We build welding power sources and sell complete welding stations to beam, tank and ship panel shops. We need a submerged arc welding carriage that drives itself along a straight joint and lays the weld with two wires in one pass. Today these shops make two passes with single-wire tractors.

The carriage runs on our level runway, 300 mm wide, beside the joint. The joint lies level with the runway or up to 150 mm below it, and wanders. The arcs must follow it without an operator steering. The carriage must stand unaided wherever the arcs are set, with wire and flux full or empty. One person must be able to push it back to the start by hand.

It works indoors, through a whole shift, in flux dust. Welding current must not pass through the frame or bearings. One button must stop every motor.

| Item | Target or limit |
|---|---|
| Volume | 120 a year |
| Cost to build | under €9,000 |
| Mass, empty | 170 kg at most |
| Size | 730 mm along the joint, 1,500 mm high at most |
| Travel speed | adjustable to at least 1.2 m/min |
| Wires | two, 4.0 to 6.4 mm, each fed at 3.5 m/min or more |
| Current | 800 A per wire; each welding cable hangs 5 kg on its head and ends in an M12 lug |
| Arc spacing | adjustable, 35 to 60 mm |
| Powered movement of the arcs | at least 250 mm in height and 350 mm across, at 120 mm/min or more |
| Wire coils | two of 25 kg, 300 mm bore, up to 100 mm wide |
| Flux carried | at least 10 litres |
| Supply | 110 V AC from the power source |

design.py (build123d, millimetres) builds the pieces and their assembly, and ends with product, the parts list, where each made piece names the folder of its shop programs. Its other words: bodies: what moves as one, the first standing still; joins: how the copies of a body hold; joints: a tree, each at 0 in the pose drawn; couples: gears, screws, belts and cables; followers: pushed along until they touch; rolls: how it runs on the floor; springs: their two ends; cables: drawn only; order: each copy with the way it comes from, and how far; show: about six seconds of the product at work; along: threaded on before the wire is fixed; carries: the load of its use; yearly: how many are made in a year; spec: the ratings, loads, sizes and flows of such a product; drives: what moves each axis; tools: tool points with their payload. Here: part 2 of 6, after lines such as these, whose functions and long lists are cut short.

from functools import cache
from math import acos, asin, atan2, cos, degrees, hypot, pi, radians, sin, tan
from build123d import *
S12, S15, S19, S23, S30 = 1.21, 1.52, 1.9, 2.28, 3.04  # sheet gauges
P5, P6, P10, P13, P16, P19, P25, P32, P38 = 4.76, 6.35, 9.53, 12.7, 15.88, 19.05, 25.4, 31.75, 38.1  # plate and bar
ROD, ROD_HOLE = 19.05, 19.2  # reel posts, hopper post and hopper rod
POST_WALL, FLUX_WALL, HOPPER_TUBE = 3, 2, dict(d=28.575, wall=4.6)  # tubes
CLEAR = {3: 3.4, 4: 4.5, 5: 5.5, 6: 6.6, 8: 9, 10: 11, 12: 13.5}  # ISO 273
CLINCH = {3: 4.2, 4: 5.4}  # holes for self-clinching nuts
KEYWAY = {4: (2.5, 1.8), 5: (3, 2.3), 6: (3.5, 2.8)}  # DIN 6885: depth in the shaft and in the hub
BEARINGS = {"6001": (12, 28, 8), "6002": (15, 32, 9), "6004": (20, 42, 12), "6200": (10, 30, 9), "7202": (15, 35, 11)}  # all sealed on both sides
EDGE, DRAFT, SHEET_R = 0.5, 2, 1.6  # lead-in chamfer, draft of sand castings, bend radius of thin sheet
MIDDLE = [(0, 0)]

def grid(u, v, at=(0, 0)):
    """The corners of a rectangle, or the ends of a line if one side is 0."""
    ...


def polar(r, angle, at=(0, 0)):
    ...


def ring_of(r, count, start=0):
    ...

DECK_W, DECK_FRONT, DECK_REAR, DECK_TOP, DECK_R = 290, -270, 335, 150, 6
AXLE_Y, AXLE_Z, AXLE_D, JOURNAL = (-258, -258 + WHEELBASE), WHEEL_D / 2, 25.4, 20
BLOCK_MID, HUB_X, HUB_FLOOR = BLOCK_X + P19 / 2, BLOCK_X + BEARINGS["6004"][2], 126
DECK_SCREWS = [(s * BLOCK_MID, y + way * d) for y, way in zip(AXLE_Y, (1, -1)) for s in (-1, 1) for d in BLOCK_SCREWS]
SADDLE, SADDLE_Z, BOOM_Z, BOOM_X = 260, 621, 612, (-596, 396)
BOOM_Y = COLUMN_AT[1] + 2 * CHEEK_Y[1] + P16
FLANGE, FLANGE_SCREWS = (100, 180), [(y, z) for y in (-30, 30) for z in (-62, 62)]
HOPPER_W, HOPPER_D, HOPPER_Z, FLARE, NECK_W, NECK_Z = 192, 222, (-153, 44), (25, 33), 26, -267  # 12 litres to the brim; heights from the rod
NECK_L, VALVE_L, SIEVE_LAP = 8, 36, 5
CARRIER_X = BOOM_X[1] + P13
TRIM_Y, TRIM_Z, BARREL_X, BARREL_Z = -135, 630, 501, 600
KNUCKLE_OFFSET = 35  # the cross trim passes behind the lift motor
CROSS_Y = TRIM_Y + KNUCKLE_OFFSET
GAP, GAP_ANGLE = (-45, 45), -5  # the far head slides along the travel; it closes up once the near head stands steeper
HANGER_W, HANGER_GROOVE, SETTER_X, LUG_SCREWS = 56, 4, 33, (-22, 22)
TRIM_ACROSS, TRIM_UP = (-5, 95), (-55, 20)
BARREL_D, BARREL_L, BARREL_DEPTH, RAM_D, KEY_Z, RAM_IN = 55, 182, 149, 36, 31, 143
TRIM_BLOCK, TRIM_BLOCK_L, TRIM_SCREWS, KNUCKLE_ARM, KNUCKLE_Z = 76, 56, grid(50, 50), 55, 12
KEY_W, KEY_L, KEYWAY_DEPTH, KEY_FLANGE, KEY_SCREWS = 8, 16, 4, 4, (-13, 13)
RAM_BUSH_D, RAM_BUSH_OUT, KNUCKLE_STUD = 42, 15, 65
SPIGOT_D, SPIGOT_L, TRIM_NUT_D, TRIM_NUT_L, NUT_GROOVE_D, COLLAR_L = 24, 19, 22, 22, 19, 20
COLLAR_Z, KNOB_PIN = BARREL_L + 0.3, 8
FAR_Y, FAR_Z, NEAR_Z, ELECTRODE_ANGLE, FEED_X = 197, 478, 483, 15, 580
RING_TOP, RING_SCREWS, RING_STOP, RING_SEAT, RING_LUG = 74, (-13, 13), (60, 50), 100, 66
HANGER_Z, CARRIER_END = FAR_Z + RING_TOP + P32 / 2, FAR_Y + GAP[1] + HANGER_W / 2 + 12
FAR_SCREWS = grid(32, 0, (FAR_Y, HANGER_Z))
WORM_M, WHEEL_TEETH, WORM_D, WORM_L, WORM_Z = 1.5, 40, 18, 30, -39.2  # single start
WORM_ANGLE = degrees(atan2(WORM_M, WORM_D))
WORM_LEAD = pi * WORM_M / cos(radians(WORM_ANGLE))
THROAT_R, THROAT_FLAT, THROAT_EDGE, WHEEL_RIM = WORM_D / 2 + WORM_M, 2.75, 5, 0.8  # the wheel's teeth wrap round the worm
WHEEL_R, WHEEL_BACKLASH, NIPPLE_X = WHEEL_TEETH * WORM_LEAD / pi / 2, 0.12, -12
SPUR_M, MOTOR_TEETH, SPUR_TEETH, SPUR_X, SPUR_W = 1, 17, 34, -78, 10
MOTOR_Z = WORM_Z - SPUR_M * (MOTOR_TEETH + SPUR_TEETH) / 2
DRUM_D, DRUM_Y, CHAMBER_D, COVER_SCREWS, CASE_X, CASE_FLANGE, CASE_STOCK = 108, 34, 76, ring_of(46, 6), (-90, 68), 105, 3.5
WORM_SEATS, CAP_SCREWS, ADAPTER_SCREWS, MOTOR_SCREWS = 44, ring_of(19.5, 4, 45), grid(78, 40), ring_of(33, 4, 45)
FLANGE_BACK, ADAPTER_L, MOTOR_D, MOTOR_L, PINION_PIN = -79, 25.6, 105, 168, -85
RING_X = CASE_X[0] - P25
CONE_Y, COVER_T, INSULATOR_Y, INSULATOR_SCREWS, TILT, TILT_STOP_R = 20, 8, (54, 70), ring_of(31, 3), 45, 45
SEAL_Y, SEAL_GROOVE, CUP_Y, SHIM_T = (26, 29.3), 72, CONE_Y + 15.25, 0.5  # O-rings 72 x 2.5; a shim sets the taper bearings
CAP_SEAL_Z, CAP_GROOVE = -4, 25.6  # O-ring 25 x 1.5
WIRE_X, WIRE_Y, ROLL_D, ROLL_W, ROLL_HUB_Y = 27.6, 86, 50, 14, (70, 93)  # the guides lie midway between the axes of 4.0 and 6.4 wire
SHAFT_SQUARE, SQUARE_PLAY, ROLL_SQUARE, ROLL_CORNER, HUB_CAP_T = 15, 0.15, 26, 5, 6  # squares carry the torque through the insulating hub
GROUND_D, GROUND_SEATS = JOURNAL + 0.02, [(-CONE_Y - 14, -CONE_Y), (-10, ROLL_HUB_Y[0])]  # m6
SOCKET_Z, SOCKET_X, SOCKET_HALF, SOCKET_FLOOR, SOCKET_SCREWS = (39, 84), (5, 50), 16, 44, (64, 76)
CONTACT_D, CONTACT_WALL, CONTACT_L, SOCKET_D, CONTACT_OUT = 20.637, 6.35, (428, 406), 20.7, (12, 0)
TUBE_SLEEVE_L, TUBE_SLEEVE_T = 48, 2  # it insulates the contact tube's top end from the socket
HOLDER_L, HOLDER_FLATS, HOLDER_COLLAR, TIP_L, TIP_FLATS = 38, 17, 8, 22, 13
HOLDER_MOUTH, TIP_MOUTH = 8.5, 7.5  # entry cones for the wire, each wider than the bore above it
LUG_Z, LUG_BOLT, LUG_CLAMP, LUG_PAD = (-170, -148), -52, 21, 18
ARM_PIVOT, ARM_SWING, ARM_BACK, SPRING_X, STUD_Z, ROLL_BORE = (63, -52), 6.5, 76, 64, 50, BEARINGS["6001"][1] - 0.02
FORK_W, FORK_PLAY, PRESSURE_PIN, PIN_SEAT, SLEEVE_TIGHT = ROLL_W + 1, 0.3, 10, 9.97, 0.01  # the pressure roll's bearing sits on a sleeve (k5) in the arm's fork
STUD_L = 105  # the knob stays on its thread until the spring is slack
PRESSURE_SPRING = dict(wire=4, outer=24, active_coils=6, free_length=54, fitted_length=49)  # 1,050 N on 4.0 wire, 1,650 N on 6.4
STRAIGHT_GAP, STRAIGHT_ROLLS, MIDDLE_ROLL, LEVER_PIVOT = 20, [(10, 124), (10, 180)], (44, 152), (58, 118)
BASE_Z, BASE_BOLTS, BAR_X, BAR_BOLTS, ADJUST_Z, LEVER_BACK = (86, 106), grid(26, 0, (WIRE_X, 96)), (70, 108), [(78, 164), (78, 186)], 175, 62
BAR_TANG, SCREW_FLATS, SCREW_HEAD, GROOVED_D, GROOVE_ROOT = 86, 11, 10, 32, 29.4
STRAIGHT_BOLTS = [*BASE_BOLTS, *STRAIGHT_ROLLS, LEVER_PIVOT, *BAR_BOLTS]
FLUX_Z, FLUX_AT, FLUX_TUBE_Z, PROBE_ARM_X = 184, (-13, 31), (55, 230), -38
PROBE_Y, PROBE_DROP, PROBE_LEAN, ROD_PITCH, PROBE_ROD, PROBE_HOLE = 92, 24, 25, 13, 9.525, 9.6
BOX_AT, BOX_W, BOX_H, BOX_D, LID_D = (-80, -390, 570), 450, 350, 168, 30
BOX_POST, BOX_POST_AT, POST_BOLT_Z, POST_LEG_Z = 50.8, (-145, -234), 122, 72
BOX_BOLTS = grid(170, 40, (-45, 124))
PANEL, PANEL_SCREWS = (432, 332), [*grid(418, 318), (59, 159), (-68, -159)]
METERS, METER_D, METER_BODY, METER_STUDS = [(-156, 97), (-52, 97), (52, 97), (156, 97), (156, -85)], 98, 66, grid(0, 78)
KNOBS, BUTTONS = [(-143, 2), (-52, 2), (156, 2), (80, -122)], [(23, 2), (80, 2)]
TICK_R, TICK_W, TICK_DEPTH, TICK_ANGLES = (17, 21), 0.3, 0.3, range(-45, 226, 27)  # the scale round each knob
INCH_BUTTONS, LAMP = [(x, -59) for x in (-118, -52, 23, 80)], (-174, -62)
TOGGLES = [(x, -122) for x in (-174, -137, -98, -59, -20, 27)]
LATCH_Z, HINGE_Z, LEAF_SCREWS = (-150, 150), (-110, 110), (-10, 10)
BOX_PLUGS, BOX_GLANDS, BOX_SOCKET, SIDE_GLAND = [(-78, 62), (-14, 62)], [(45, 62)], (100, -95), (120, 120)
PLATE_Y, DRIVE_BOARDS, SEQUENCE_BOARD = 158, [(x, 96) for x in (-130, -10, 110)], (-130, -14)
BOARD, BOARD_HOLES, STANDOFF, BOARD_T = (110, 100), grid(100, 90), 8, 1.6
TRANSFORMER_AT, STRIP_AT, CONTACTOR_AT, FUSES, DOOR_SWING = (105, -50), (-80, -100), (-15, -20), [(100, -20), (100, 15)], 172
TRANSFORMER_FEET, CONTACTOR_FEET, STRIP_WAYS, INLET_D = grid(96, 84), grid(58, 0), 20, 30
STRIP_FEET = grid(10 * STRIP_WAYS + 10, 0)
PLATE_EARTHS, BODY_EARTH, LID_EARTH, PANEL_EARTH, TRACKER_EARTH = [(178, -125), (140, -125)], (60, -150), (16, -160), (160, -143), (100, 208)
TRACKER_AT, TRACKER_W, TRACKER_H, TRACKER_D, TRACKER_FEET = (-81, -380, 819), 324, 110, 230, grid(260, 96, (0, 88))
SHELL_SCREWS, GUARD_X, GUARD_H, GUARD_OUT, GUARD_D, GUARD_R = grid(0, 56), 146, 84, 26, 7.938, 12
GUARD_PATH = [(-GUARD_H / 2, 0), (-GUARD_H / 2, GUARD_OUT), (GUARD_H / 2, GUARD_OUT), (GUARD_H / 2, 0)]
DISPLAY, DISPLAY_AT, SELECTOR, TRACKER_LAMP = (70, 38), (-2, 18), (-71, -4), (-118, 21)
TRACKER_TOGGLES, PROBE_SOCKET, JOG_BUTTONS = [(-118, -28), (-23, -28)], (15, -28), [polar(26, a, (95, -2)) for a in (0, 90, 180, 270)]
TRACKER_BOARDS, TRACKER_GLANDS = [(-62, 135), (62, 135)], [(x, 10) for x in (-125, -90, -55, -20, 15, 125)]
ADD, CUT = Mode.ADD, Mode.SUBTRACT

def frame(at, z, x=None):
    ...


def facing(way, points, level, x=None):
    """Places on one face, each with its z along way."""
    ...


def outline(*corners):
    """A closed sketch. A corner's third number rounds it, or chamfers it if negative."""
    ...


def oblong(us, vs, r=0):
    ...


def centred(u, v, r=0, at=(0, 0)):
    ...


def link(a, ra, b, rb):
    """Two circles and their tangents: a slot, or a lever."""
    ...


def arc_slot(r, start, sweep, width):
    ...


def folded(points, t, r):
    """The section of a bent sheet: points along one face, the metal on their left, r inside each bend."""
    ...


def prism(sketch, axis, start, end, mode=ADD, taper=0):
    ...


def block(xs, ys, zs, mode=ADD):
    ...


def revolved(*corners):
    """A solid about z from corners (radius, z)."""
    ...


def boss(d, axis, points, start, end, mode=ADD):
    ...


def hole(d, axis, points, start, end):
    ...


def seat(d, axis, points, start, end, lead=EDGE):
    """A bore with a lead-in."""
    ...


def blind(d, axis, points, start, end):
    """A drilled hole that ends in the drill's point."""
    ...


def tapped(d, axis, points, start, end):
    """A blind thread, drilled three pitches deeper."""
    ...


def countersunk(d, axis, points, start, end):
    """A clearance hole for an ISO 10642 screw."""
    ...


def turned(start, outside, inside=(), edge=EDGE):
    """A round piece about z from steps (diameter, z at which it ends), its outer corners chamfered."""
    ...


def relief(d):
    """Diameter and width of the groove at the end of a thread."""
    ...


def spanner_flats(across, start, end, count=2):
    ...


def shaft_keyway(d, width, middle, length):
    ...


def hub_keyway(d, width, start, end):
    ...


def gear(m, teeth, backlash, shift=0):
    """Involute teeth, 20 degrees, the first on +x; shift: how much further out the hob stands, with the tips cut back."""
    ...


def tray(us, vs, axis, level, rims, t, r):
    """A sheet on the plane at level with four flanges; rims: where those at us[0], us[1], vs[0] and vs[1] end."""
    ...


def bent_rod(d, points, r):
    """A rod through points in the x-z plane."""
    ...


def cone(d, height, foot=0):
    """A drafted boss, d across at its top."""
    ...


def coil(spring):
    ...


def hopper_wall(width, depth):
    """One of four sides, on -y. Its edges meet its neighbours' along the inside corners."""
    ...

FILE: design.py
def make_hopper_front():
    with BuildPart() as wall:
        hopper_wall(HOPPER_W, HOPPER_D)
    return wall.part


def make_hopper_side():
    with BuildPart() as wall:
        hopper_wall(HOPPER_D, HOPPER_W)
        hole(HOPPER_TUBE["d"] + 0.2, "Y", MIDDLE, -HOPPER_W, 0)
    return wall.part


def make_hopper_sleeve():
    half = HOPPER_W / 2 + 16
    with BuildPart() as sleeve:
        boss(HOPPER_TUBE["d"], "X", MIDDLE, -half, half)
        hole(HOPPER_TUBE["d"] - 2 * HOPPER_TUBE["wall"], "X", MIDDLE, -half, half)
        hole(4, "Z", grid(2 * half - 14, 0), -P25, 0)
    return sleeve.part


def make_hopper_neck():
    with BuildPart() as neck:
        turned(-NECK_L - 12, [(24, -NECK_L - 3), (21.6, -NECK_L), (P38, 0)], [(17, 0)])  # M24 x 1.5
    return neck.part


def make_sieve():
    with BuildPart() as sieve:
        prism(centred(HOPPER_W + 2 * SIEVE_LAP, HOPPER_D + 2 * SIEVE_LAP, 6), "Z", 0, S23)
        with Locations(*[(60 * i, 9 * j) for i in (-1, 0, 1) for j in range(-11, 12)]):
            Box(54, 5, 4 * S23, mode=CUT)
    return sieve.part


def make_flux_tube():
    with BuildPart() as tube:
        boss(ROD, "Z", MIDDLE, *FLUX_TUBE_Z)
        hole(ROD - 2 * FLUX_WALL, "Z", MIDDLE, *FLUX_TUBE_Z)
    return tube.part


def make_flux_clamp():
    x, y = FLUX_AT
    with BuildPart() as clamp:
        prism(outline((21, -21, 18), (21, y + 20, 12), (PROBE_ARM_X - 15, y + 20, 4), (PROBE_ARM_X - 15, y - 13, 10), (-21, y - 17, 8), (-21, -21, 18)), "Z", -P25 / 2, P25 / 2)
        hole(SOCKET_D, "Z", MIDDLE, -P25, P25)
        hole(ROD_HOLE, "Z", [FLUX_AT], -P25, P25)
        hole(5, "X", MIDDLE, 21, 0)
        hole(5, "Y", [(x, 0)], y + 20, y)
        blind(PROBE_HOLE, "Y", [(PROBE_ARM_X, 0)], y + 20, y - 5)
        hole(5, "X", [(y + 6, 0)], PROBE_ARM_X - 15, PROBE_ARM_X)
    return clamp.part


def make_probe_rod():
    with BuildPart() as rod:
        boss(PROBE_ROD, "Z", MIDDLE, 0, 100)
    return rod.part


def make_probe_block():
    """Two rods cross in it, 13 apart; a thumb screw locks each."""
    with BuildPart() as cross:
        block((-19, 19), (-P19 / 2, P19 / 2), (-P19 / 2, P19 / 2))
        hole(PROBE_HOLE, "Y", [(ROD_PITCH / 2, 0)], -P19, P19)
        hole(PROBE_HOLE, "Z", [(-ROD_PITCH / 2, 0)], -P19, P19)
        hole(5, "X", MIDDLE, 19, ROD_PITCH / 2)
        hole(5, "X", MIDDLE, -19, -ROD_PITCH / 2)
    return cross.part


# ---- Carrier and trims
def make_carrier_plate():
    near, far, low, top, ledge = CROSS_Y - 48, CARRIER_END, TRIM_Z - 46, TRIM_Z + 46, HANGER_Z - 30
    (first, _), (last, _) = FAR_SCREWS
    with BuildPart() as plate:
        prism(outline((near, low, 30), (BOOM_Y - 90, low, 20), (BOOM_Y - 50, BOOM_Z - 78, 12), (BOOM_Y + 45, BOOM_Z - 78, 12), (BOOM_Y + 70, ledge, 12),
                      (far, ledge, 3), (far, TRIM_Z - 16, 12), (BOOM_Y + 50, BOOM_Z + 76, 12), (BOOM_Y - 50, BOOM_Z + 76, 20), (BOOM_Y - 90, top, 20), (near, top, 30)), "X", 0, P16)
        seat(RAM_BUSH_D, "X", [(CROSS_Y, TRIM_Z)], P16, 0)
        hole(CLEAR[8], "X", [(CROSS_Y + y, TRIM_Z + z) for y, z in TRIM_SCREWS], 0, P16)
        hole(CLEAR[10], "X", [(BOOM_Y + y, BOOM_Z + z) for y, z in FLANGE_SCREWS], 0, P16)
        prism(oblong((FAR_Y + GAP[0] - HANGER_W / 2 - 5, far + 10), (HANGER_Z - P32 / 2, HANGER_Z + P32 / 2 + 0.1), 4.5), "X", P16 - HANGER_GROOVE, P16, CUT)  # the far hanger runs in it
        prism(link((first + GAP[0] + 0.25, HANGER_Z), 4.25, (last + GAP[1] - 0.25, HANGER_Z), 4.25), "X", 0, P16, CUT)  # its two clamp screws slide in this
        tapped(6, "Y", [(P16 / 2, HANGER_Z + z) for z in LUG_SCREWS], far, far - 12)
    return plate.part


def make_gap_lug():
    with BuildPart() as lug:
        prism(outline((0, -29, 3), (P16 + 4, -29, 6), (P16 + SETTER_X + 12, -10, 8), (P16 + SETTER_X + 12, 10, 8), (P16 + 4, 29, 6), (0, 29, 3)), "Y", 0, P10)
        hole(CLEAR[6], "Y", [(P16 / 2, z) for z in LUG_SCREWS], 0, P10)
        hole(8.4, "Y", [(P16 + SETTER_X, 0)], 0, P10)
    return lug.part


def make_far_hanger():
    reach, half, setter = FEED_X + CASE_X[0] - CARRIER_X - P16, HANGER_W / 2, [(SETTER_X, P32 / 2)]
    with BuildPart() as hanger:
        prism(outline((-HANGER_GROOVE, -half), (reach, -half, 6), (reach, half, 6), (-HANGER_GROOVE, half)), "Z", 0, P32)
        hole(CLEAR[8], "Z", [(reach - P25 / 2, y) for y in RING_SCREWS], 0, P32)
        tapped(8, "X", [(y - FAR_Y, P32 / 2) for y, _ in FAR_SCREWS], -HANGER_GROOVE, 20 - HANGER_GROOVE)
        hole(8, "Y", setter, half, half - 20)
        hole(CLEAR[8], "Y", setter, half - 20, -half)
    return hanger.part


def key_seat(side, length, start, end):
    """A slot for a ram's key, along z, on that side."""
    prism(link((0, length[0] - (KEY_L - KEY_W) / 2), KEY_W / 2, (0, length[1] + (KEY_L - KEY_W) / 2), KEY_W / 2), "Y", side * start, side * end, CUT)


def barrel_seat(start, key_side):
    seat(BARREL_D, "Z", MIDDLE, TRIM_BLOCK_L, start)
    key_seat(key_side, (KEY_Z, KEY_Z), 0, TRIM_BLOCK)
    hole(4, "Y", [(0, KEY_Z + z) for z in KEY_SCREWS], key_side * TRIM_BLOCK, 0)
    hole(CLEAR[8], "Y", [(0, KEY_Z)], -key_side * TRIM_BLOCK, 0)


def make_ram_key():
    """Fitted in block and barrel; its tongue keeps the ram from turning and ends its travel."""
    r, run = KEY_W / 2 - 0.015, (KEY_L - KEY_W) / 2
    with BuildPart() as part:
        prism(link((0, KEY_SCREWS[0]), 6, (0, KEY_SCREWS[1]), 6), "Z", 0, KEY_FLANGE)
        prism(link((0, -run), r, (0, run), r), "Z", 0, RAM_D / 2 - KEYWAY_DEPTH + 0.2 - TRIM_BLOCK / 2)
        hole(CLEAR[4], "Z", [(0, v) for v in KEY_SCREWS], 0, KEY_FLANGE)
    return part.part


def make_ram_bush():
    """It carries the cross ram beyond the barrel's mouth."""
    with BuildPart() as bush:
        turned(0.3 - P16, [(RAM_BUSH_D + 0.05, 0), (RAM_BUSH_D + 4, RAM_BUSH_OUT)], [(RAM_D, RAM_BUSH_OUT)])
    return bush.part


def make_slide_block():
    with BuildPart() as holder:
        boss(TRIM_BLOCK + 12, "Z", MIDDLE, 0, TRIM_BLOCK_L)
        block((-TRIM_BLOCK, TRIM_BLOCK), (-TRIM_BLOCK / 2, TRIM_BLOCK / 2), (0, TRIM_BLOCK_L), Mode.INTERSECT)
        barrel_seat(0, 1)
        tapped(8, "Z", TRIM_SCREWS, 0, 20)
    return holder.part


def make_knuckle():
    half, level, x, y = TRIM_BLOCK / 2, TRIM_Z - BARREL_Z, SPIGOT_L / 2 - KNUCKLE_ARM, KNUCKLE_OFFSET
    with BuildPart() as knuckle:
        prism(outline((35, -half, 28), (35, half, 28), (-8, half, 10), (-25, y + 20, 10), (-KNUCKLE_ARM, y + 20, 3), (-KNUCKLE_ARM, -20, 3), (-34, -20, 10), (-22, -half, 15)), "Z", KNUCKLE_Z, TRIM_BLOCK_L)
        barrel_seat(KNUCKLE_Z, -1)
        seat(SPIGOT_D, "X", [(y, level)], -KNUCKLE_ARM, SPIGOT_L + 1 - KNUCKLE_ARM)
        hole(6, "Z", [(x, y)], KNUCKLE_Z, TRIM_BLOCK_L)
        hole(CLEAR[8], "Y", [(x, level)], -20, 0)
        hole(8, "Y", [(x, level)], 0, y)
    return knuckle.part


def make_trim_barrel():
    r = BARREL_D / 2 - 0.02
    with BuildPart() as barrel:
        add(revolved((RAM_D / 2, 0, -EDGE), (r, 0, -EDGE), (r, TRIM_BLOCK_L + 4), (r - 2, TRIM_BLOCK_L + 8), (r - 2, BARREL_L - 12), (16, BARREL_L), (6.05, BARREL_L), (6.05, BARREL_DEPTH), (RAM_D / 2, BARREL_DEPTH)))
        key_seat(1, (KEY_Z, KEY_Z), 0, BARREL_D)
        hole(8, "Y", [(0, KEY_Z)], -BARREL_D, 0)
    return barrel.part


def trim_ram(out, trim, key_side, pin):
    """z = 0 is the barrel's mouth; the ram stands out by out, and its keyway ends the travel trim (inward positive)."""
    top = RAM_IN - trim[1]
    with BuildPart() as ram:
        turned(-out - SPIGOT_L, [(SPIGOT_D - 0.03, -out), (RAM_D - 0.06, top)], [(0, top - 126), (14, top - TRIM_NUT_L), (TRIM_NUT_D, top)])
        key_seat(key_side, (KEY_Z - trim[1], KEY_Z - trim[0]), RAM_D / 2 - KEYWAY_DEPTH, RAM_D)
        hole(6, pin, [(0, -out - SPIGOT_L / 2)], -RAM_D, RAM_D)
        hole(4, "X", [(0, top - TRIM_NUT_L / 2)], RAM_D, 0)
    return ram.part


def make_cross_ram():
    return trim_ram(BARREL_X - KNUCKLE_ARM - CARRIER_X, (-TRIM_ACROSS[1], -TRIM_ACROSS[0]), 1, "X")


def make_upright_ram():
    return trim_ram(BARREL_Z - NEAR_Z - RING_TOP - P19, TRIM_UP, -1, "Y")


def make_trim_nut():
    with BuildPart() as nut:
        turned(0, [(TRIM_NUT_D + 0.06, TRIM_NUT_L)], [(12, TRIM_NUT_L)])
        add(revolved(*[(d / 2, TRIM_NUT_L / 2 + z) for d, z in ((NUT_GROOVE_D, -2.1), (RAM_D, -2.1), (RAM_D, 2.1), (NUT_GROOVE_D, 2.1))]), mode=CUT)  # a set screw in it carries the head
    return nut.part


def make_trim_screw():
    neck, top, collar = relief(12), COLLAR_Z, BARREL_DEPTH - 4
    with BuildPart() as screw:
        turned(20, [(12, collar - neck[1] + 1), (neck[0], collar + 1), (19, BARREL_DEPTH), (11.95, top), (10, top + COLLAR_L + 15)])
        hole(3, "X", [(0, top + COLLAR_L + KNOB_PIN)], -6, 6)
    return screw.part


def make_trim_collar():
    with BuildPart() as collar:
        turned(0, [(22, 5), (16, COLLAR_L)], [(10.1, COLLAR_L)])
    return collar.part


def make_ram_foot():
    back = FEED_X + RING_X - BARREL_X
    with BuildPart() as foot:
        prism(outline((back, -24, 4), (20, -24, 18), (20, 24, 18), (back, 24, 4)), "Z", 0, P19)
        seat(SPIGOT_D, "Z", MIDDLE, P19, 0)
        hole(CLEAR[8], "Z", [(back + P25 / 2, y) for y in RING_SCREWS], 0, P19)
        hole(14, "Z", [(back + P25 / 2, y) for y in RING_SCREWS], P19, P19 - 8.5)
        hole(6, "Y", [(0, P19 - SPIGOT_L / 2)], -25, 25)
    return foot.part


def make_head_ring():
    """Split ring in which the head turns about its motor's axis; the arc slot ends the electrode angle."""
    with BuildPart() as ring:
        prism(outline((-50, 20), (-50, RING_TOP, 14), (50, RING_TOP, 14), (50, 20)), "X", 0, P25)
        boss(RING_SEAT + 20, "X", MIDDLE, 0, P25)
        prism(oblong((-15, 15), (-RING_LUG - 9, 0), 3), "X", 0, P25)
        fillet([e for e in ring.edges().filter_by(Axis.X) if abs(hypot(e.center().Y, e.center().Z) - RING_SEAT / 2 - 10) < 0.01 and 10 < abs(e.center().Y) < 55], 5)
        seat(RING_SEAT, "X", MIDDLE, P25, 0)
        block((0, P25), (-1, 1), (-RING_LUG - 10, 0), CUT)
        prism(arc_slot(RING_STOP[0], RING_STOP[1] + 0.25, ELECTRODE_ANGLE - 0.5, 6.5), "X", P25, P25 - 10, CUT)
        tapped(8, "Z", [(P25 / 2, y) for y in RING_SCREWS], RING_TOP, RING_TOP - 17)
        hole(CLEAR[6], "Y", [(P25 / 2, -RING_LUG - 2)], -15, 0)
        hole(6, "Y", [(P25 / 2, -RING_LUG - 2)], 0, 15)
    return ring.part


# ---- Feed head
def gearcase_casting(stock=0):
    """Parted on y = 0. stock stands on the two cover faces; without it, the ends are faced too."""
    (left, right), half = CASE_X, CASE_FLANGE / 2
    with BuildPart() as case:
        for side in (-1, 1):
            with Locations(frame((0, 0, 0), "+Y" if side > 0 else "-Y")):
                add(cone(DRUM_D - 2 * stock * tan(radians(DRAFT)), DRUM_Y + stock))
            prism(oblong((-60, right + CASE_STOCK), (WORM_Z - 26, WORM_Z + 26), 3), "Y", 0, side * 25, taper=DRAFT)
            prism(oblong((left - CASE_STOCK, FLANGE_BACK + 3), (MOTOR_Z - half - 1, MOTOR_Z + half + 1), 1.95), "Y", 0, side * half, taper=DRAFT / 2)
            prism(oblong((6, 34), (WORM_Z - 48, WORM_Z), 4), "Y", 0, side * 22, taper=DRAFT)  # feet
            prism(oblong((left + 4, -42), (MOTOR_Z - half + 3, MOTOR_Z + half - 3), 4), "Y", 0, side * 24, taper=DRAFT)
        with Locations(frame((left + 2, 0, MOTOR_Z), "+X")):
            add(revolved((0, 0), (33.5, 0), (32.5, 38, 12), (20, 50), (0, 51)))
        if not stock:
            block((left, right), (-half, half), (-200, 200), Mode.INTERSECT)
    return case.part


def make_gearcase():
    worm, motor, (left, right), race = [(0, WORM_Z)], [(0, MOTOR_Z)], CASE_X, BEARINGS["6001"][1]
    with BuildPart() as case:
        add(gearcase_casting())
        for side in (-1, 1):
            seat(CHAMBER_D, "Y", MIDDLE, side * DRUM_Y, 0, 1)
            block((FLANGE_BACK, FLANGE_BACK + 4), (side * DRUM_Y, side * CASE_FLANGE), (MOTOR_Z - CASE_FLANGE, MOTOR_Z + CASE_FLANGE), CUT)  # seats for the adapter's screws
        hole(24, "X", worm, left, right)
        hole(6, "Z", [(NIPPLE_X, 0)], WORM_Z - 30, WORM_Z)  # greases the worm from below, opposite the wheel
        seat(race, "X", worm, right, WORM_SEATS)
        hole(race, "X", worm, left, -WORM_SEATS)
        prism(link(worm[0], 20, motor[0], 13), "X", left, SPUR_X + SPUR_W + 6, CUT)  # room for the spur pair
        hole(RING_SEAT, "X", motor, left, left + 2)
        hole(CLEAR[5], "X", [(y, MOTOR_Z + z) for y, z in ADAPTER_SCREWS], left, FLANGE_BACK)
        hole(6, "X", [polar(*RING_STOP, motor[0])], left, FLANGE_BACK)
        tapped(4, "X", [(y, WORM_Z + z) for y, z in CAP_SCREWS], right, right - 10)
        for side in (-1, 1):
            tapped(5, "Y", COVER_SCREWS, side * DRUM_Y, side * (DRUM_Y - 10))
    return case.part


def shaft_points(points):
    """(x, z) of the gearcase as seen in the frame of the feed shaft."""
    return [(-z, x) for x, z in points]


def seal_groove():
    add(revolved((SEAL_GROOVE / 2, SEAL_Y[0]), (CHAMBER_D / 2, SEAL_Y[0]), (CHAMBER_D / 2, SEAL_Y[1]), (SEAL_GROOVE / 2, SEAL_Y[1])), mode=CUT)


def make_gearcase_cover():
    top = DRUM_Y + COVER_T + 1
    with BuildPart() as cover:
        turned(CONE_Y + 2, [(CHAMBER_D - 0.04, DRUM_Y), (DRUM_D, top)], [(47, CUP_Y + SHIM_T), (38, CONE_Y + 17), (0, top)])
        seal_groove()
        countersunk(5, "Z", shaft_points(COVER_SCREWS), top, DRUM_Y)
    return cover.part


def make_bearing_cover():
    top = DRUM_Y + COVER_T
    with BuildPart() as cover:
        turned(CONE_Y + 2, [(CHAMBER_D - 0.04, DRUM_Y), (DRUM_D, top), (47.95, top + 10)], [(47, CUP_Y), (38, CONE_Y + 17), (28, top + 3), (35, top + 10)])
        seal_groove()
        countersunk(5, "Z", shaft_points(COVER_SCREWS), top, DRUM_Y)
        tapped(5, "Z", INSULATOR_SCREWS, top, top - 11)
    return cover.part


def make_worm_cap():
    with BuildPart() as cap:
        turned(WORM_SEATS + 16 - CASE_X[1], [(27.95, 0), (50, 6)], [(22, 1), (0, 6)])
        add(revolved((CAP_GROOVE / 2, CAP_SEAL_Z - 1), (14, CAP_SEAL_Z - 1), (14, CAP_SEAL_Z + 1), (CAP_GROOVE / 2, CAP_SEAL_Z + 1)), mode=CUT)
        hole(CLEAR[4], "Z", CAP_SCREWS, 0, 6)
    return cap.part


def worm_blank(stock=0):
    """stock stands on the two journals, which are ground after the thread is hardened."""
    root, end = WORM_D - 2.5 * WORM_M - 0.1, WORM_SEATS + 15.5
    with BuildPart() as shaft:
        turned(SPUR_X + 0.5, [(12 + stock, -WORM_SEATS), (root, -WORM_L / 2), (WORM_D + 2 * WORM_M, WORM_L / 2), (root, WORM_SEATS), (12 + stock, end)])
        tapped(5, "Z", MIDDLE, SPUR_X + 0.5, SPUR_X + 11.5)
        tapped(5, "Z", MIDDLE, end, end - 11)
    return shaft.part


def worm_groove(r):
    """Half the width of the worm's groove at radius r."""
    return WORM_LEAD / 4 + 0.08 + (r - WORM_D / 2) * tan(radians(20))


def make_worm():
    root, tip = WORM_D / 2 - 1.25 * WORM_M, WORM_D / 2 + WORM_M + 0.2
    section = Plane.XZ * outline((root, -worm_groove(root)), (tip, -worm_groove(tip)), (tip, worm_groove(tip)), (root, worm_groove(root)))
    turn = Solid.sweep(section.face(), Wire(Edge.make_helix(WORM_LEAD, WORM_LEAD, root)), is_frenet=True)
    with BuildPart() as worm:
        add(worm_blank())
        for k in range(-4, 4):
            with Locations((0, 0, k * WORM_LEAD)):
                add(turn, mode=CUT)
        shaft_keyway(12, 4, SPUR_X + 18, 12)
    return worm.part


def make_worm_spur():
    length = -SPUR_X - WORM_SEATS - BEARINGS["6001"][2]
    with BuildPart() as spur:
        prism(gear(SPUR_M, SPUR_TEETH, 0.08), "Z", 0, SPUR_W)
        turned(0, [(21, length - 2), (16.5, length)])
        hole(12.02, "Z", MIDDLE, 0, length)
        hub_keyway(12, 4, 0, length)
    return spur.part


def make_motor_pinion():
    with BuildPart() as pinion:
        prism(gear(SPUR_M, MOTOR_TEETH, 0.08), "Z", -1, SPUR_W + 1)
        turned(-13, [(14.2, 0)])
        hole(8.02, "Z", MIDDLE, -13, SPUR_W + 1)
        hole(3, "X", [(0, PINION_PIN - SPUR_X)], -8, 8)
    return pinion.part


def throat(z):
    """How far the worm's round stands off the wheel's pitch circle, z from the wheel's middle."""
    return -WORM_Z - WORM_D / 2 - WHEEL_R + THROAT_R * (1 - cos(asin(z / THROAT_R)))


def worm_wheel_blank():
    tip, half = WHEEL_R + WORM_M, ROLL_W / 2
    rim = [(tip, THROAT_FLAT), (tip + WHEEL_RIM, THROAT_EDGE), (tip + WHEEL_RIM, half)]
    with BuildPart() as wheel:
        add(revolved((0, -half), *[(r, -z) for r, z in rim[::-1]], *rim, (0, half)))
        turned(-10, [(34, 14), (28, CONE_Y)])
        hole(GROUND_D + 0.01, "Z", MIDDLE, -10, CONE_Y)
    return wheel.part


def make_worm_wheel():
    """A gear maker's stock wheel, hobbed radially: its throat bears on the worm along a line."""
    levels = [ROLL_W * k / 6 for k in range(-3, 4)]
    sections = [gear(WORM_LEAD / pi, WHEEL_TEETH, WHEEL_BACKLASH, throat(z)).face().moved(Location((0, 0, z), (0, 0, degrees(z * tan(radians(WORM_ANGLE)) / WHEEL_R)))) for z in levels]
    with BuildPart() as wheel:
        loft(sections)
        boss(40, "Z", MIDDLE, -10, CONE_Y)
        add(worm_wheel_blank(), mode=Mode.INTERSECT)
        hub_keyway(JOURNAL, 6, -10, CONE_Y)
    return wheel.part


def feed_shaft_blank(stock=0):
    """stock stands on the two journals, which are ground for the taper bearings and the seal."""
    end, ((start, left), (right, step)) = ROLL_HUB_Y[1], GROUND_SEATS
    with BuildPart() as shaft:
        turned(start, [(GROUND_D + stock, left), (28, right), (GROUND_D + stock, step), (18.8, end)])
        tapped(6, "Z", MIDDLE, end, end - 14)
    return shaft.part


def make_feed_shaft():
    with BuildPart() as shaft:
        add(feed_shaft_blank())
        shaft_keyway(JOURNAL, 6, 4, 20)
        spanner_flats(SHAFT_SQUARE - SQUARE_PLAY, *ROLL_HUB_Y, 4)
    return shaft.part


def make_motor_adapter():
    with BuildPart() as adapter:
        turned(0, [(RING_SEAT - 0.1, ADAPTER_L + 2)], [(50.05, 3.5), (22, ADAPTER_L + 2)])
        hole(CLEAR[5], "Z", MOTOR_SCREWS, 0, ADAPTER_L + 2)
        hole(10, "Z", MOTOR_SCREWS, ADAPTER_L + 2, 12)
        tapped(5, "Z", shaft_points(ADAPTER_SCREWS), ADAPTER_L + 2, ADAPTER_L - 11)
    return adapter.part


def tilt_stops():
    return [polar(TILT_STOP_R, side * (90 - TILT / 2)) for side in (-1, 1)]


def make_insulating_ring():
    low, (step, top) = DRUM_Y + COVER_T, INSULATOR_Y
    with BuildPart() as ring:
        turned(low, [(104, step), (CHAMBER_D - 0.06, top - 0.5)], [(48, top - 0.5)])
        hole(CLEAR[5], "Z", INSULATOR_SCREWS, low, top)
        hole(9.5, "Z", INSULATOR_SCREWS, top, low + 7)
        blind(6, "Z", tilt_stops(), step, step - 8)
    return ring.part


def make_roll_hub():
    low, top = ROLL_HUB_Y
    with BuildPart() as hub:
        boss(48, "Z", MIDDLE, low, WIRE_Y - ROLL_W / 2)
        prism(centred(ROLL_SQUARE - 0.1, ROLL_SQUARE - 0.1, ROLL_CORNER), "Z", low, top)
        prism(centred(SHAFT_SQUARE, SHAFT_SQUARE, 2), "Z", low, top, CUT)
    return hub.part


def make_hub_cap():
    """It keeps the live roll on the hub. The screw's pull goes straight through it into the shaft's end."""
    with BuildPart() as cap:
        turned(0, [(38, HUB_CAP_T)], [(CLEAR[6], HUB_CAP_T)], 0.3)
    return cap.part


def feed_roll_blank():
    with BuildPart() as roll:
        turned(-ROLL_W / 2, [(ROLL_D, ROLL_W / 2)], [(ROLL_SQUARE - 2, ROLL_W / 2)])
    return roll.part


def make_feed_roll():
    with BuildPart() as roll:
        add(feed_roll_blank())
        prism(centred(ROLL_SQUARE, ROLL_SQUARE, ROLL_CORNER), "Z", -ROLL_W, ROLL_W, CUT)
    return roll.part


def make_guide_bracket():
    """y = 0 is the wire's plane. Top and bottom are alike, so that the far head takes it turned over."""
    back, face, (low, high), (left, right) = INSULATOR_Y[0] - WIRE_Y, -SOCKET_HALF, SOCKET_Z, SOCKET_X
    upper = [(76, 64, 14), (right, high, 4), (left, high, 4), (left, 54, 7), (-24, 52, 40), (-50, 24, 30), (-54, 13, 7), (-70, 13, 3)]
    with BuildPart() as bracket:
        prism(outline(*upper, *[(x, -z, r) for x, z, r in upper[::-1]]), "Y", back, face)
        seat(CHAMBER_D, "Y", MIDDLE, back, face)
        block((-71, 0), (back, face), (-1, 1), CUT)
        prism(arc_slot(TILT_STOP_R, 0.3 - TILT / 2, TILT - 0.6, 6.5), "Y", back, back + 9, CUT)
        hole(CLEAR[6], "Z", [(-62, (back + face) / 2)], 14, 0)
        hole(6, "Z", [(-62, (back + face) / 2)], 0, -14)
        for side in (-1, 1):
            prism(oblong((left, right), sorted((side * low, side * (high - 2))), 4), "Y", face, SOCKET_HALF)
            hole(SOCKET_D, "Z", [(WIRE_X, 0)], side * high, side * SOCKET_FLOOR)
            hole(8.5, "Z", [(WIRE_X, 0)], side * high, side * low)
            hole(6, "X", [(0, side * z) for z in SOCKET_SCREWS], left, WIRE_X)
            hole(8, "X", [(0, side * STUD_Z)], right, WIRE_X)
            hole(8, "Y", [(ARM_PIVOT[0], side * ARM_PIVOT[1])], back, face)
    return bracket.part


def make_pressure_arm():
    """Its tail meets the lower socket when the arm has opened for the thickest wire."""
    (x, z), half, tail = ARM_PIVOT, SOCKET_HALF - 0.2, 26
    edge = SOCKET_X[1] + tail * tan(radians(ARM_SWING))
    with BuildPart() as arm:
        prism(outline((edge, z - tail), (ARM_BACK, z - tail + 4, 12), (ARM_BACK + 4, 0, 120), (ARM_BACK, 34, 30), (ARM_BACK, 68, 3), (56, 68, 5), (54, 30, 12), (38, 8, 14), (38, -8, 14), (edge, -30, 12)), "Y", -half, half)
        prism(centred(FORK_W, 64, 5), "X", 30, 90, CUT)
        hole(PIN_SEAT, "Y", [(ROLL_D, 0)], -half, half)
        hole(10.1, "Y", [ARM_PIVOT], -half, half)
        hole(11, "X", [(0, STUD_Z)], 50, ARM_BACK)
        hole(PRESSURE_SPRING["outer"] + 2, "X", [(0, STUD_Z)], SPRING_X, ARM_BACK)
    return arm.part


def make_pressure_roll():
    r, half, bore = ROLL_D / 2, ROLL_W / 2, ROLL_BORE / 2
    with BuildPart() as roll:
        add(revolved((bore, -half, -EDGE), (r, -half, -EDGE), (r, -2.2), (r - 1.9, -0.3), (r - 1.9, 0.3), (r, 2.2), (r, half, -EDGE), (bore, half, -EDGE)))
    return roll.part


def make_pressure_sleeve():
    """Pressed into the bearing up to its collar before the roll goes into the fork. The pin slides through it, and is tight in the arm only."""
    (bore, _, width), end = BEARINGS["6001"], (FORK_W - FORK_PLAY) / 2
    with BuildPart() as sleeve:
        turned(-end, [(bore + SLEEVE_TIGHT, width / 2), (bore + 4, end)], [(PRESSURE_PIN + 0.1, end)], 0.3)
    return sleeve.part


def make_pressure_spring():
    return coil(PRESSURE_SPRING)


def make_inlet_guide():
    with BuildPart() as guide:
        turned(SOCKET_SCREWS[0] - 8, [(SOCKET_D - 0.1, BASE_Z[0]), (14.05, BASE_Z[1])], [(8.5, BASE_Z[1])])  # the pressed end is knurled
    return guide.part


def make_straightener_base():
    with BuildPart() as base:
        block((WIRE_X - 20, WIRE_X + 20), (-STRAIGHT_GAP / 2, STRAIGHT_GAP / 2), BASE_Z)
        hole(14, "Z", [(WIRE_X, 0)], *BASE_Z)
        hole(CLEAR[6], "Y", BASE_BOLTS, -STRAIGHT_GAP, STRAIGHT_GAP)
    return base.part


def make_straightener_cheek():
    with BuildPart() as cheek:
        prism(outline((2, BASE_Z[0], 5), (52, BASE_Z[0], 5), (70, 112, 14), (68, 153, 8), (BAR_TANG, 156, 5), (BAR_TANG, 195, 5), (40, 195, 30), (10, 202, 26), (-26, 196, 20), (-32, 150, 60), (-24, 108, 20)), "Y", -P6 / 2, P6 / 2)
        prism(link((WIRE_X - 8, 147), 6, (WIRE_X - 10, 157), 6), "Y", -P6, P6, CUT)  # sight hole
        hole(CLEAR[6], "Y", STRAIGHT_BOLTS, -P6, P6)
    return cheek.part


def make_straightener_lever():
    half = STRAIGHT_GAP / 2
    with BuildPart() as lever:
        prism(outline((LEVER_PIVOT[0] - 8, 109, 6), (LEVER_PIVOT[0] + 9, 109, 7), (66, 160, 20), (LEVER_BACK, 168, 8), (LEVER_BACK, 184, 3), (48, 184, 4), (34, 158, 12), (34, 146, 12), (50, 126, 10)), "Y", -half, half)
        prism(centred(9.6, 38, 4.3, (0, MIDDLE_ROLL[1])), "X", 30, 70, CUT)
        hole(10, "Y", [MIDDLE_ROLL], -half, half)
        hole(CLEAR[6], "Y", [LEVER_PIVOT], -half, half)
    return lever.part


def straightener_bar_blank():
    """About the screw's axis: a tang between the cheeks, and a tapering boss."""
    with BuildPart() as bar:
        add(revolved((4, BAR_X[0], -EDGE), (20, BAR_X[0], -EDGE), (20, BAR_TANG - 1), (15, BAR_TANG - 1), (12, BAR_X[1], -1), (4, BAR_X[1], -EDGE)))
    return bar.part


def make_straightener_bar():
    with BuildPart() as bar:
        add(straightener_bar_blank())
        spanner_flats(STRAIGHT_GAP, BAR_X[0], BAR_TANG)
        hole(CLEAR[6], "X", [(z - ADJUST_Z, x) for x, z in BAR_BOLTS], -STRAIGHT_GAP, STRAIGHT_GAP)
    return bar.part


def straightener_screw_blank():
    neck = relief(8)
    with BuildPart() as screw:
        turned(0, [(8, 54), (neck[0], 54 + neck[1]), (12.5, 70)])
    return screw.part


def make_straightener_screw():
    with BuildPart() as screw:
        add(straightener_screw_blank())
        spanner_flats(SCREW_FLATS, 70 - SCREW_HEAD, 70, 6)
    return screw.part


def make_roll_bush():
    inner = BEARINGS["6200"][2] / 2
    with BuildPart() as bush:
        turned(0.2, [(9.98, inner), (14, inner + 0.6), (34.3, STRAIGHT_GAP / 2)], [(6.2, STRAIGHT_GAP / 2)], 0.3)  # its flange leads the wire onto the roll
    return bush.part


def contact_tube(length):
    with BuildPart() as tube:
        boss(CONTACT_D, "Z", MIDDLE, -length, -TUBE_SLEEVE_L)
        boss(CONTACT_D - 2 * TUBE_SLEEVE_T, "Z", MIDDLE, -TUBE_SLEEVE_L, -TUBE_SLEEVE_T)
        hole(CONTACT_D - 2 * CONTACT_WALL, "Z", MIDDLE, -length, 0)
        tapped(14, "Z", MIDDLE, -length, 22 - length)
    return tube.part


def make_near_contact_tube():
    return contact_tube(CONTACT_L[0])


def make_far_contact_tube():
    return contact_tube(CONTACT_L[1])


def make_tube_sleeve():
    """It keeps welding current out of the guide bracket, and so out of the rolls' bearings."""
    with BuildPart() as sleeve:
        turned(-TUBE_SLEEVE_L, [(CONTACT_D, 0)], [(CONTACT_D - 2 * TUBE_SLEEVE_T - 0.05, -TUBE_SLEEVE_T), (8.5, 0)], 0.3)
    return sleeve.part


def make_tip_holder():
    neck, bore = relief(14), 7.1 / 2  # passes 6.4 wire
    with BuildPart() as holder:
        add(revolved((bore, -HOLDER_L), (8.25, -HOLDER_L), (10, -14), (10, 0, -EDGE), (neck[0] / 2, 0), (neck[0] / 2, neck[1]), (7, neck[1], -EDGE), (7, 18, -EDGE), (bore, 18, bore - HOLDER_MOUTH / 2)))
        tapped(12, "Z", MIDDLE, -HOLDER_L, 19 - HOLDER_L)
        spanner_flats(HOLDER_FLATS, -HOLDER_L, -HOLDER_COLLAR)
    return holder.part

def make_contact_tip():
    neck, bore = relief(12), 4.3 / 2  # for 4.0 wire; each wire size has its own tip
    with BuildPart() as tip:
        add(revolved((bore, -TIP_L), (5, -TIP_L), (7.5, -9), (7.5, 0), (neck[0] / 2, 0), (neck[0] / 2, neck[1]), (6, neck[1], -EDGE), (6, 16, -EDGE), (bore, 16, bore - TIP_MOUTH / 2)))
        spanner_flats(TIP_FLATS, -TIP_L, 0)
    return tip.part


def make_welding_lug():
    """Split clamp on the contact tube, with a pad for an M12 cable lug."""
    pad = LUG_PAD / 2
    with BuildPart() as lug:
        prism(outline((LUG_CLAMP + 8, -12, 2), (LUG_CLAMP + 8, 12, 2), (12, 12, 5), (8, 17, 6), (-12, 17, 8), (-22, pad, 8), (LUG_BOLT - 18, pad, 2), (LUG_BOLT - 18, -pad, 2), (-22, -pad, 8), (-12, -17, 8), (8, -17, 6), (12, -12, 5)), "Z", -P32 / 2, P32 / 2)
        hole(SOCKET_D, "Z", MIDDLE, -P32, P32)
        block((0, LUG_CLAMP + 9), (-1, 1), (-P32, P32), CUT)
        hole(CLEAR[8], "Y", [(LUG_CLAMP, 0)], -13, 0)
        hole(8, "Y", [(LUG_CLAMP, 0)], 0, 13)
        hole(12, "Y", [(LUG_BOLT, 0)], -pad, pad)
    return lug.part


# ---- Control box
def box_post_height():
    return BOX_AT[2] - BOX_H / 2 - DECK_TOP - 2 * P6


def make_box_post():
    with BuildPart() as post:
        prism(centred(BOX_POST, BOX_POST, 6), "Z", 0, box_post_height())
        prism(centred(BOX_POST - 2 * POST_WALL, BOX_POST - 2 * POST_WALL, 6 - POST_WALL), "Z", 0, box_post_height(), CUT)
    return post.part


def make_post_foot():
    x, y = BOX_POST_AT
    with BuildPart() as foot:
        prism(oblong((x - BOX_POST / 2 - 1, 12 - BLOCK_MID), (y - 30, y + 32), 4), "Z", 0, P6)
        hole(CLEAR[8], "Z", DECK_SCREWS[:2], 0, P6)
        hole(12, "Z", [(x + 12, y)], 0, P6)  # vent
    return foot.part


def make_post_leg():
    with BuildPart() as leg:
        block((-P25, 0), (-BOX_POST / 2, BOX_POST / 2), (POST_LEG_Z, DECK_TOP))
        hole(CLEAR[8], "X", [(0, POST_BOLT_Z)], -P25, 0)
    return leg.part


def make_post_head():
    with BuildPart() as head:
        prism(oblong((BOX_BOLTS[0][0] - 14, BOX_BOLTS[-1][0] + 14), (BOX_BOLTS[0][1] - 12, BOX_POST_AT[1] - BOX_AT[1] + 32), 8), "Z", -P6, 0)
        hole(6, "Z", BOX_BOLTS, -P6, 0)
    return head.part


def fitting_holes(y):
    """Latches on the left side, hinges on the right; y: the row on the lid or on the body."""
    hole(CLINCH[3], "X", [(y, z + d) for z in LATCH_Z for d in (-5, 5)], -BOX_W, 0)
    hole(CLINCH[3], "X", [(y, z + d) for z in HINGE_Z for d in LEAF_SCREWS], BOX_W, 0)


def tracker_feet():
    return [(TRACKER_AT[0] - BOX_AT[0] + x, TRACKER_AT[1] - BOX_AT[1] + y) for x, y in TRACKER_FEET]


def make_box_body():
    with BuildPart() as body:
        tray((-BOX_W / 2, BOX_W / 2), (-BOX_H / 2, BOX_H / 2), "Y", BOX_D, [LID_D + 0.4] * 4, S15, SHEET_R)
        fitting_holes(LID_D + 14)
        hole(CLEAR[6], "Z", BOX_BOLTS, -BOX_H, 0)
        hole(24.2, "Z", BOX_PLUGS, -BOX_H, 0)
        hole(12.2, "Z", BOX_GLANDS, -BOX_H, 0)
        hole(CLEAR[4], "Z", tracker_feet(), BOX_H, 0)
        hole(INLET_D + 0.2, "X", [BOX_SOCKET], BOX_W, 0)
        hole(12.2, "X", [*FUSES, SIDE_GLAND], BOX_W, 0)
        hole(4, "X", [BODY_EARTH], BOX_W, 0)
        for x in range(-180, 181, 20):
            prism(link((x, 110), 2, (x, 150), 2), "Y", BOX_D - S15, BOX_D, CUT)  # vents
    return body.part


def make_box_lid():
    with BuildPart() as lid:
        tray((-BOX_W / 2, BOX_W / 2), (-BOX_H / 2, BOX_H / 2), "Y", 0, [LID_D] * 4, S15, SHEET_R)
        prism(centred(PANEL[0] - 26, PANEL[1] - 26, 6), "Y", 0, S15, CUT)
        hole(CLINCH[3], "Y", PANEL_SCREWS, 0, S15)
        hole(4, "X", [LID_EARTH], BOX_W, 0)
        fitting_holes(LID_D - 12)
    return lid.part


def meter_studs():
    return [(x + u, z + v) for x, z in METERS for u, v in METER_STUDS]


def make_panel():
    with BuildPart() as panel:
        prism(centred(*PANEL, 2), "Y", -S19, 0)
        for d, points in ((METER_BODY + 1, METERS), (CLEAR[3], meter_studs() + PANEL_SCREWS), (10.2, KNOBS), (22.3, BUTTONS), (12.2, [*INCH_BUTTONS, *TOGGLES, LAMP]), (4, [PANEL_EARTH])):
            hole(d, "Y", points, -S19, 0)
        with Locations(*facing("-Y", KNOBS, -S19)):
            with Locations(*[Location((*polar(sum(TICK_R) / 2, angle), 0), (0, 0, angle)) for angle in TICK_ANGLES]):
                Box(TICK_R[1] - TICK_R[0], TICK_W, 2 * TICK_DEPTH, mode=CUT)
    return panel.part


def board_posts(places):
    return [(x + u, y + v) for x, y in places for u, v in BOARD_HOLES]


def feet(holes, at):
    return [(at[0] + u, at[1] + v) for u, v in holes]


def plate_screws():
    return feet(TRANSFORMER_FEET, TRANSFORMER_AT) + feet(STRIP_FEET, STRIP_AT) + feet(CONTACTOR_FEET, CONTACTOR_AT)


def make_gear_plate():
    floor = S15 - BOX_H / 2
    with BuildPart() as plate:
        prism(folded([(BOX_BOLTS[0][1] - 12, floor), (PLATE_Y + S23, floor), (PLATE_Y + S23, 150)], S23, 2.5), "X", -195, 195)
        hole(CLEAR[6], "Z", BOX_BOLTS, floor, floor + S23)
        for d, points in ((CLINCH[3], board_posts([*DRIVE_BOARDS, SEQUENCE_BOARD])), (CLINCH[4], plate_screws()), (4, PLATE_EARTHS)):
            hole(d, "Y", points, PLATE_Y, PLATE_Y + S23)
    return plate.part


def board():
    with BuildPart() as pcb:
        prism(centred(*BOARD), "Z", 0, BOARD_T)
        hole(3.2, "Z", BOARD_HOLES, 0, BOARD_T)
    return pcb.part


def make_drive_board():
    return board()


def make_sequence_board():
    return board()


def make_tracker_board():
    return board()


# ---- Tracker controller
def shell_screws(side):
    return [(y, side * SHELL_SCREWS[1][1]) for y in (14, TRACKER_D - 14)]


def tracker_shell(side):
    x, z = TRACKER_W / 2, side * TRACKER_H / 2
    prism(folded([(-x, side * 0.3), (-x, z), (x, z), (x, side * 0.3)][::-side], S15, SHEET_R), "Y", 0, TRACKER_D)
    hole(CLEAR[3], "X", shell_screws(side), -TRACKER_W, TRACKER_W)


def make_tracker_cover():
    with BuildPart() as cover:
        tracker_shell(1)
    return cover.part


def make_tracker_base():
    with BuildPart() as base:
        tracker_shell(-1)
        hole(CLEAR[4], "Z", TRACKER_FEET, -TRACKER_H, 0)
        hole(CLINCH[3], "Z", board_posts(TRACKER_BOARDS), -TRACKER_H, 0)
        hole(4, "Z", [TRACKER_EARTH], -TRACKER_H, 0)
    return base.part


def tracker_wall():
    x, z = TRACKER_W / 2 - S15, TRACKER_H / 2 - S15 - SHEET_R
    prism(folded([(-x, 22), (-x, 3), (x, 3), (x, 22)], S15, SHEET_R), "Z", -z, z)
    hole(CLINCH[3], "X", [(14, v) for _, v in SHELL_SCREWS], -TRACKER_W, TRACKER_W)


def make_tracker_face():
    with BuildPart() as face:
        tracker_wall()
        prism(centred(*DISPLAY, 0, DISPLAY_AT), "Y", 0, 6, CUT)
        for d, points in ((10.2, [SELECTOR]), (12.2, [TRACKER_LAMP, *TRACKER_TOGGLES, *JOG_BUTTONS]), (20.2, [PROBE_SOCKET]), (CLEAR[4], grid(2 * GUARD_X, GUARD_H))):
            hole(d, "Y", points, 0, 6)
    return face.part


def make_tracker_back():
    with BuildPart() as back:
        tracker_wall()
        hole(12.2, "Y", TRACKER_GLANDS, 0, 6)
        for x in range(-120, 121, 15):
            prism(link((x, -40), 2, (x, -18), 2), "Y", 0, 6, CUT)  # vents
    return back.part


def make_guard_handle():
    with BuildPart() as handle:
        bent_rod(GUARD_D, GUARD_PATH, GUARD_R)
        tapped(4, "Z", grid(GUARD_H, 0), 0, 8)
    return handle.part


# ---- Standard parts
def hexagon(flats):
    return outline(*ring_of(flats / 2 / cos(pi / 6), 6))


def shank(d, length, top=0):
    tip = min(0.6, 0.12 * d)
    add(revolved((0, -length), (d / 2, -length, -tip), (d / 2, top), (0, top)))


@cache
def cap_screw(d, length):
    head, key = {3: (5.5, 2.5), 4: (7, 3), 5: (8.5, 4), 6: (10, 5), 8: (13, 6), 10: (16, 8), 12: (18, 10)}[d]
    with BuildPart() as screw:
        shank(d, length)
        add(revolved((0, 0), (head / 2, 0), (head / 2, d, -0.08 * d), (0, d)))
        prism(hexagon(key), "Z", d, 0.45 * d, CUT)
    return screw.part


@cache
def sunk_screw(d, length):
    with BuildPart() as screw:
        shank(d, length)
        add(revolved((0, -0.62 * d), (d / 2, -0.62 * d), (1.12 * d, 0), (0, 0)))
        prism(hexagon({5: 3, 6: 4}[d]), "Z", 0, -0.44 * d, CUT)
    return screw.part


@cache
def pan_screw(d, length):
    head, high = {3: (5.6, 2.4), 4: (8, 3.1)}[d]
    with BuildPart() as screw:
        shank(d, length)
        add(revolved((0, 0), (head / 2, 0), (head / 2, high, 0.55 * high), (0, high)))
        for u, v in ((d, 0.2 * d), (0.2 * d, d)):
            prism(centred(u, v), "Z", high, 0.4 * high, CUT)
    return screw.part


@cache
def hex_bolt(d, length):
    flats, high = {8: (13, 5.3), 12: (18, 7.5)}[d]
    with BuildPart() as bolt:
        shank(d, length)
        prism(hexagon(flats), "Z", 0, high)
    return bolt.part


@cache
def set_screw(d, length):
    with BuildPart() as screw:
        shank(d, length)
        prism(hexagon(d / 2), "Z", 0, -0.52 * d, CUT)
    return screw.part


def make_soft_screw():
    with BuildPart() as screw:
        add(set_screw(5, 8.8))
        boss(2.4, "Z", MIDDLE, -8.8, -10)  # nylon tip
    return screw.part


@cache
def nut(d, flats, high, crown=0):
    with BuildPart() as part:
        prism(hexagon(flats), "Z", 0, high)
        if crown:
            boss(0.92 * flats, "Z", MIDDLE, high, high + crown)
        hole(d, "Z", MIDDLE, 0, high + crown)
    return part.part


def lock_nut(d):
    return nut(d, *{4: (7, 3.2, 1.8), 6: (10, 5.2, 1.8), 8: (13, 6.8, 2.4), 10: (16, 8.4, 3), 12: (18, 10.8, 3.6)}[d])


@cache
def clinch_nut(d):
    body, high = {3: (6.3, 1.5), 4: (7.9, 2)}[d]
    with BuildPart() as part:
        turned(-0.9, [(CLINCH[d], 0), (body, high)], [(d, high)], 0)
    return part.part


def make_clinch_stud():
    with BuildPart() as stud:
        add(revolved((0, 0), (2, 0), (2, 10, -0.48), (0, 10)))
    return stud.part


def make_dome_nut():
    with BuildPart() as part:
        prism(hexagon(16), "Z", 0, 8)
        add(revolved((0, 8), (7.6, 8), (7.6, 20, 7.5), (0, 20)))
        hole(10, "Z", MIDDLE, 0, 12)
    return part.part


@cache
def washer(bore, outside, t):
    with BuildPart() as part:
        turned(0, [(outside, t)], [(bore, t)], 0)
    return part.part


@cache
def dowel(d, length):
    with BuildPart() as pin:
        turned(0, [(d, length)], edge=0.1 * d)
    return pin.part


@cache
def spring_pin(d, length):
    with BuildPart() as pin:
        turned(0, [(d, length)], [(0.6 * d, length)], 0.06 * d)
        block((-0.06 * d, 0.06 * d), (-d, 0), (0, length), CUT)
    return pin.part


def o_ring(groove, cord):
    with BuildPart() as ring:
        Torus((groove + cord) / 2, cord / 2)
    return ring.part


def make_grease_nipple():
    with BuildPart() as nipple:
        shank(6, 6.5)
        prism(hexagon(7), "Z", 0, 3)
        add(revolved((0, 3), (2.2, 3), (2.2, 5.5), (3.25, 7.3), (2, 10), (0, 10)))
    return nipple.part


def make_hose_clip():
    with BuildPart() as clip:
        turned(-4.5, [(26.4, 4.5)], [(25, 4.5)], 0)
        block((-20, -12.7), (-7, 7), (-5, 5))
        boss(7, "Y", [(-16.5, 0)], -7, -12)
    return clip.part


def make_spring_stud():
    with BuildPart() as stud:
        turned(-STUD_L, [(8, 0)], edge=0.6)
    return stud.part


@cache
def key(d, width, length):
    """DIN 6885 A, as it lies in a shaft of diameter d."""
    floor = d / 2 - KEYWAY[width][0]
    with BuildPart() as part:
        prism(link((0, (width - length) / 2), width / 2, (0, (length - width) / 2), width / 2), "X", floor, floor + width)
    return part.part


def race(name, outer):
    bore, outside, width = BEARINGS[name]
    split = bore + 0.32 * (outside - bore)
    return washer(split + 0.2, outside, width) if outer else washer(bore, split, width)


def make_grooved_roll():
    bore, _, width = BEARINGS["6200"]
    r, inner, mouth = GROOVED_D / 2, bore / 2 + 3.3, (GROOVED_D - GROOVE_ROOT) / 2 * tan(radians(60))
    with BuildPart() as roll:
        add(revolved((inner, 0), (r, 0), (r, width / 2 - mouth), (GROOVE_ROOT / 2, width / 2), (r, width / 2 + mouth), (r, width), (inner, width)))
    return roll.part


def make_taper_cone():
    with BuildPart() as part:
        add(revolved((10, 0), (16, 0), (21.4, 3.25), (18.6, 14), (10, 14)))
    return part.part


def make_taper_cup():
    with BuildPart() as part:
        add(revolved((21.45, 3.25), (23.5, 3.25), (23.5, 15.25), (18.32, 15.25)))
    return part.part


def make_shoulder_screw():
    with BuildPart() as screw:
        turned(-45, [(8, -32), (10, 0), (16, 7)])
        prism(hexagon(5), "Z", 7, 3, CUT)
    return screw.part
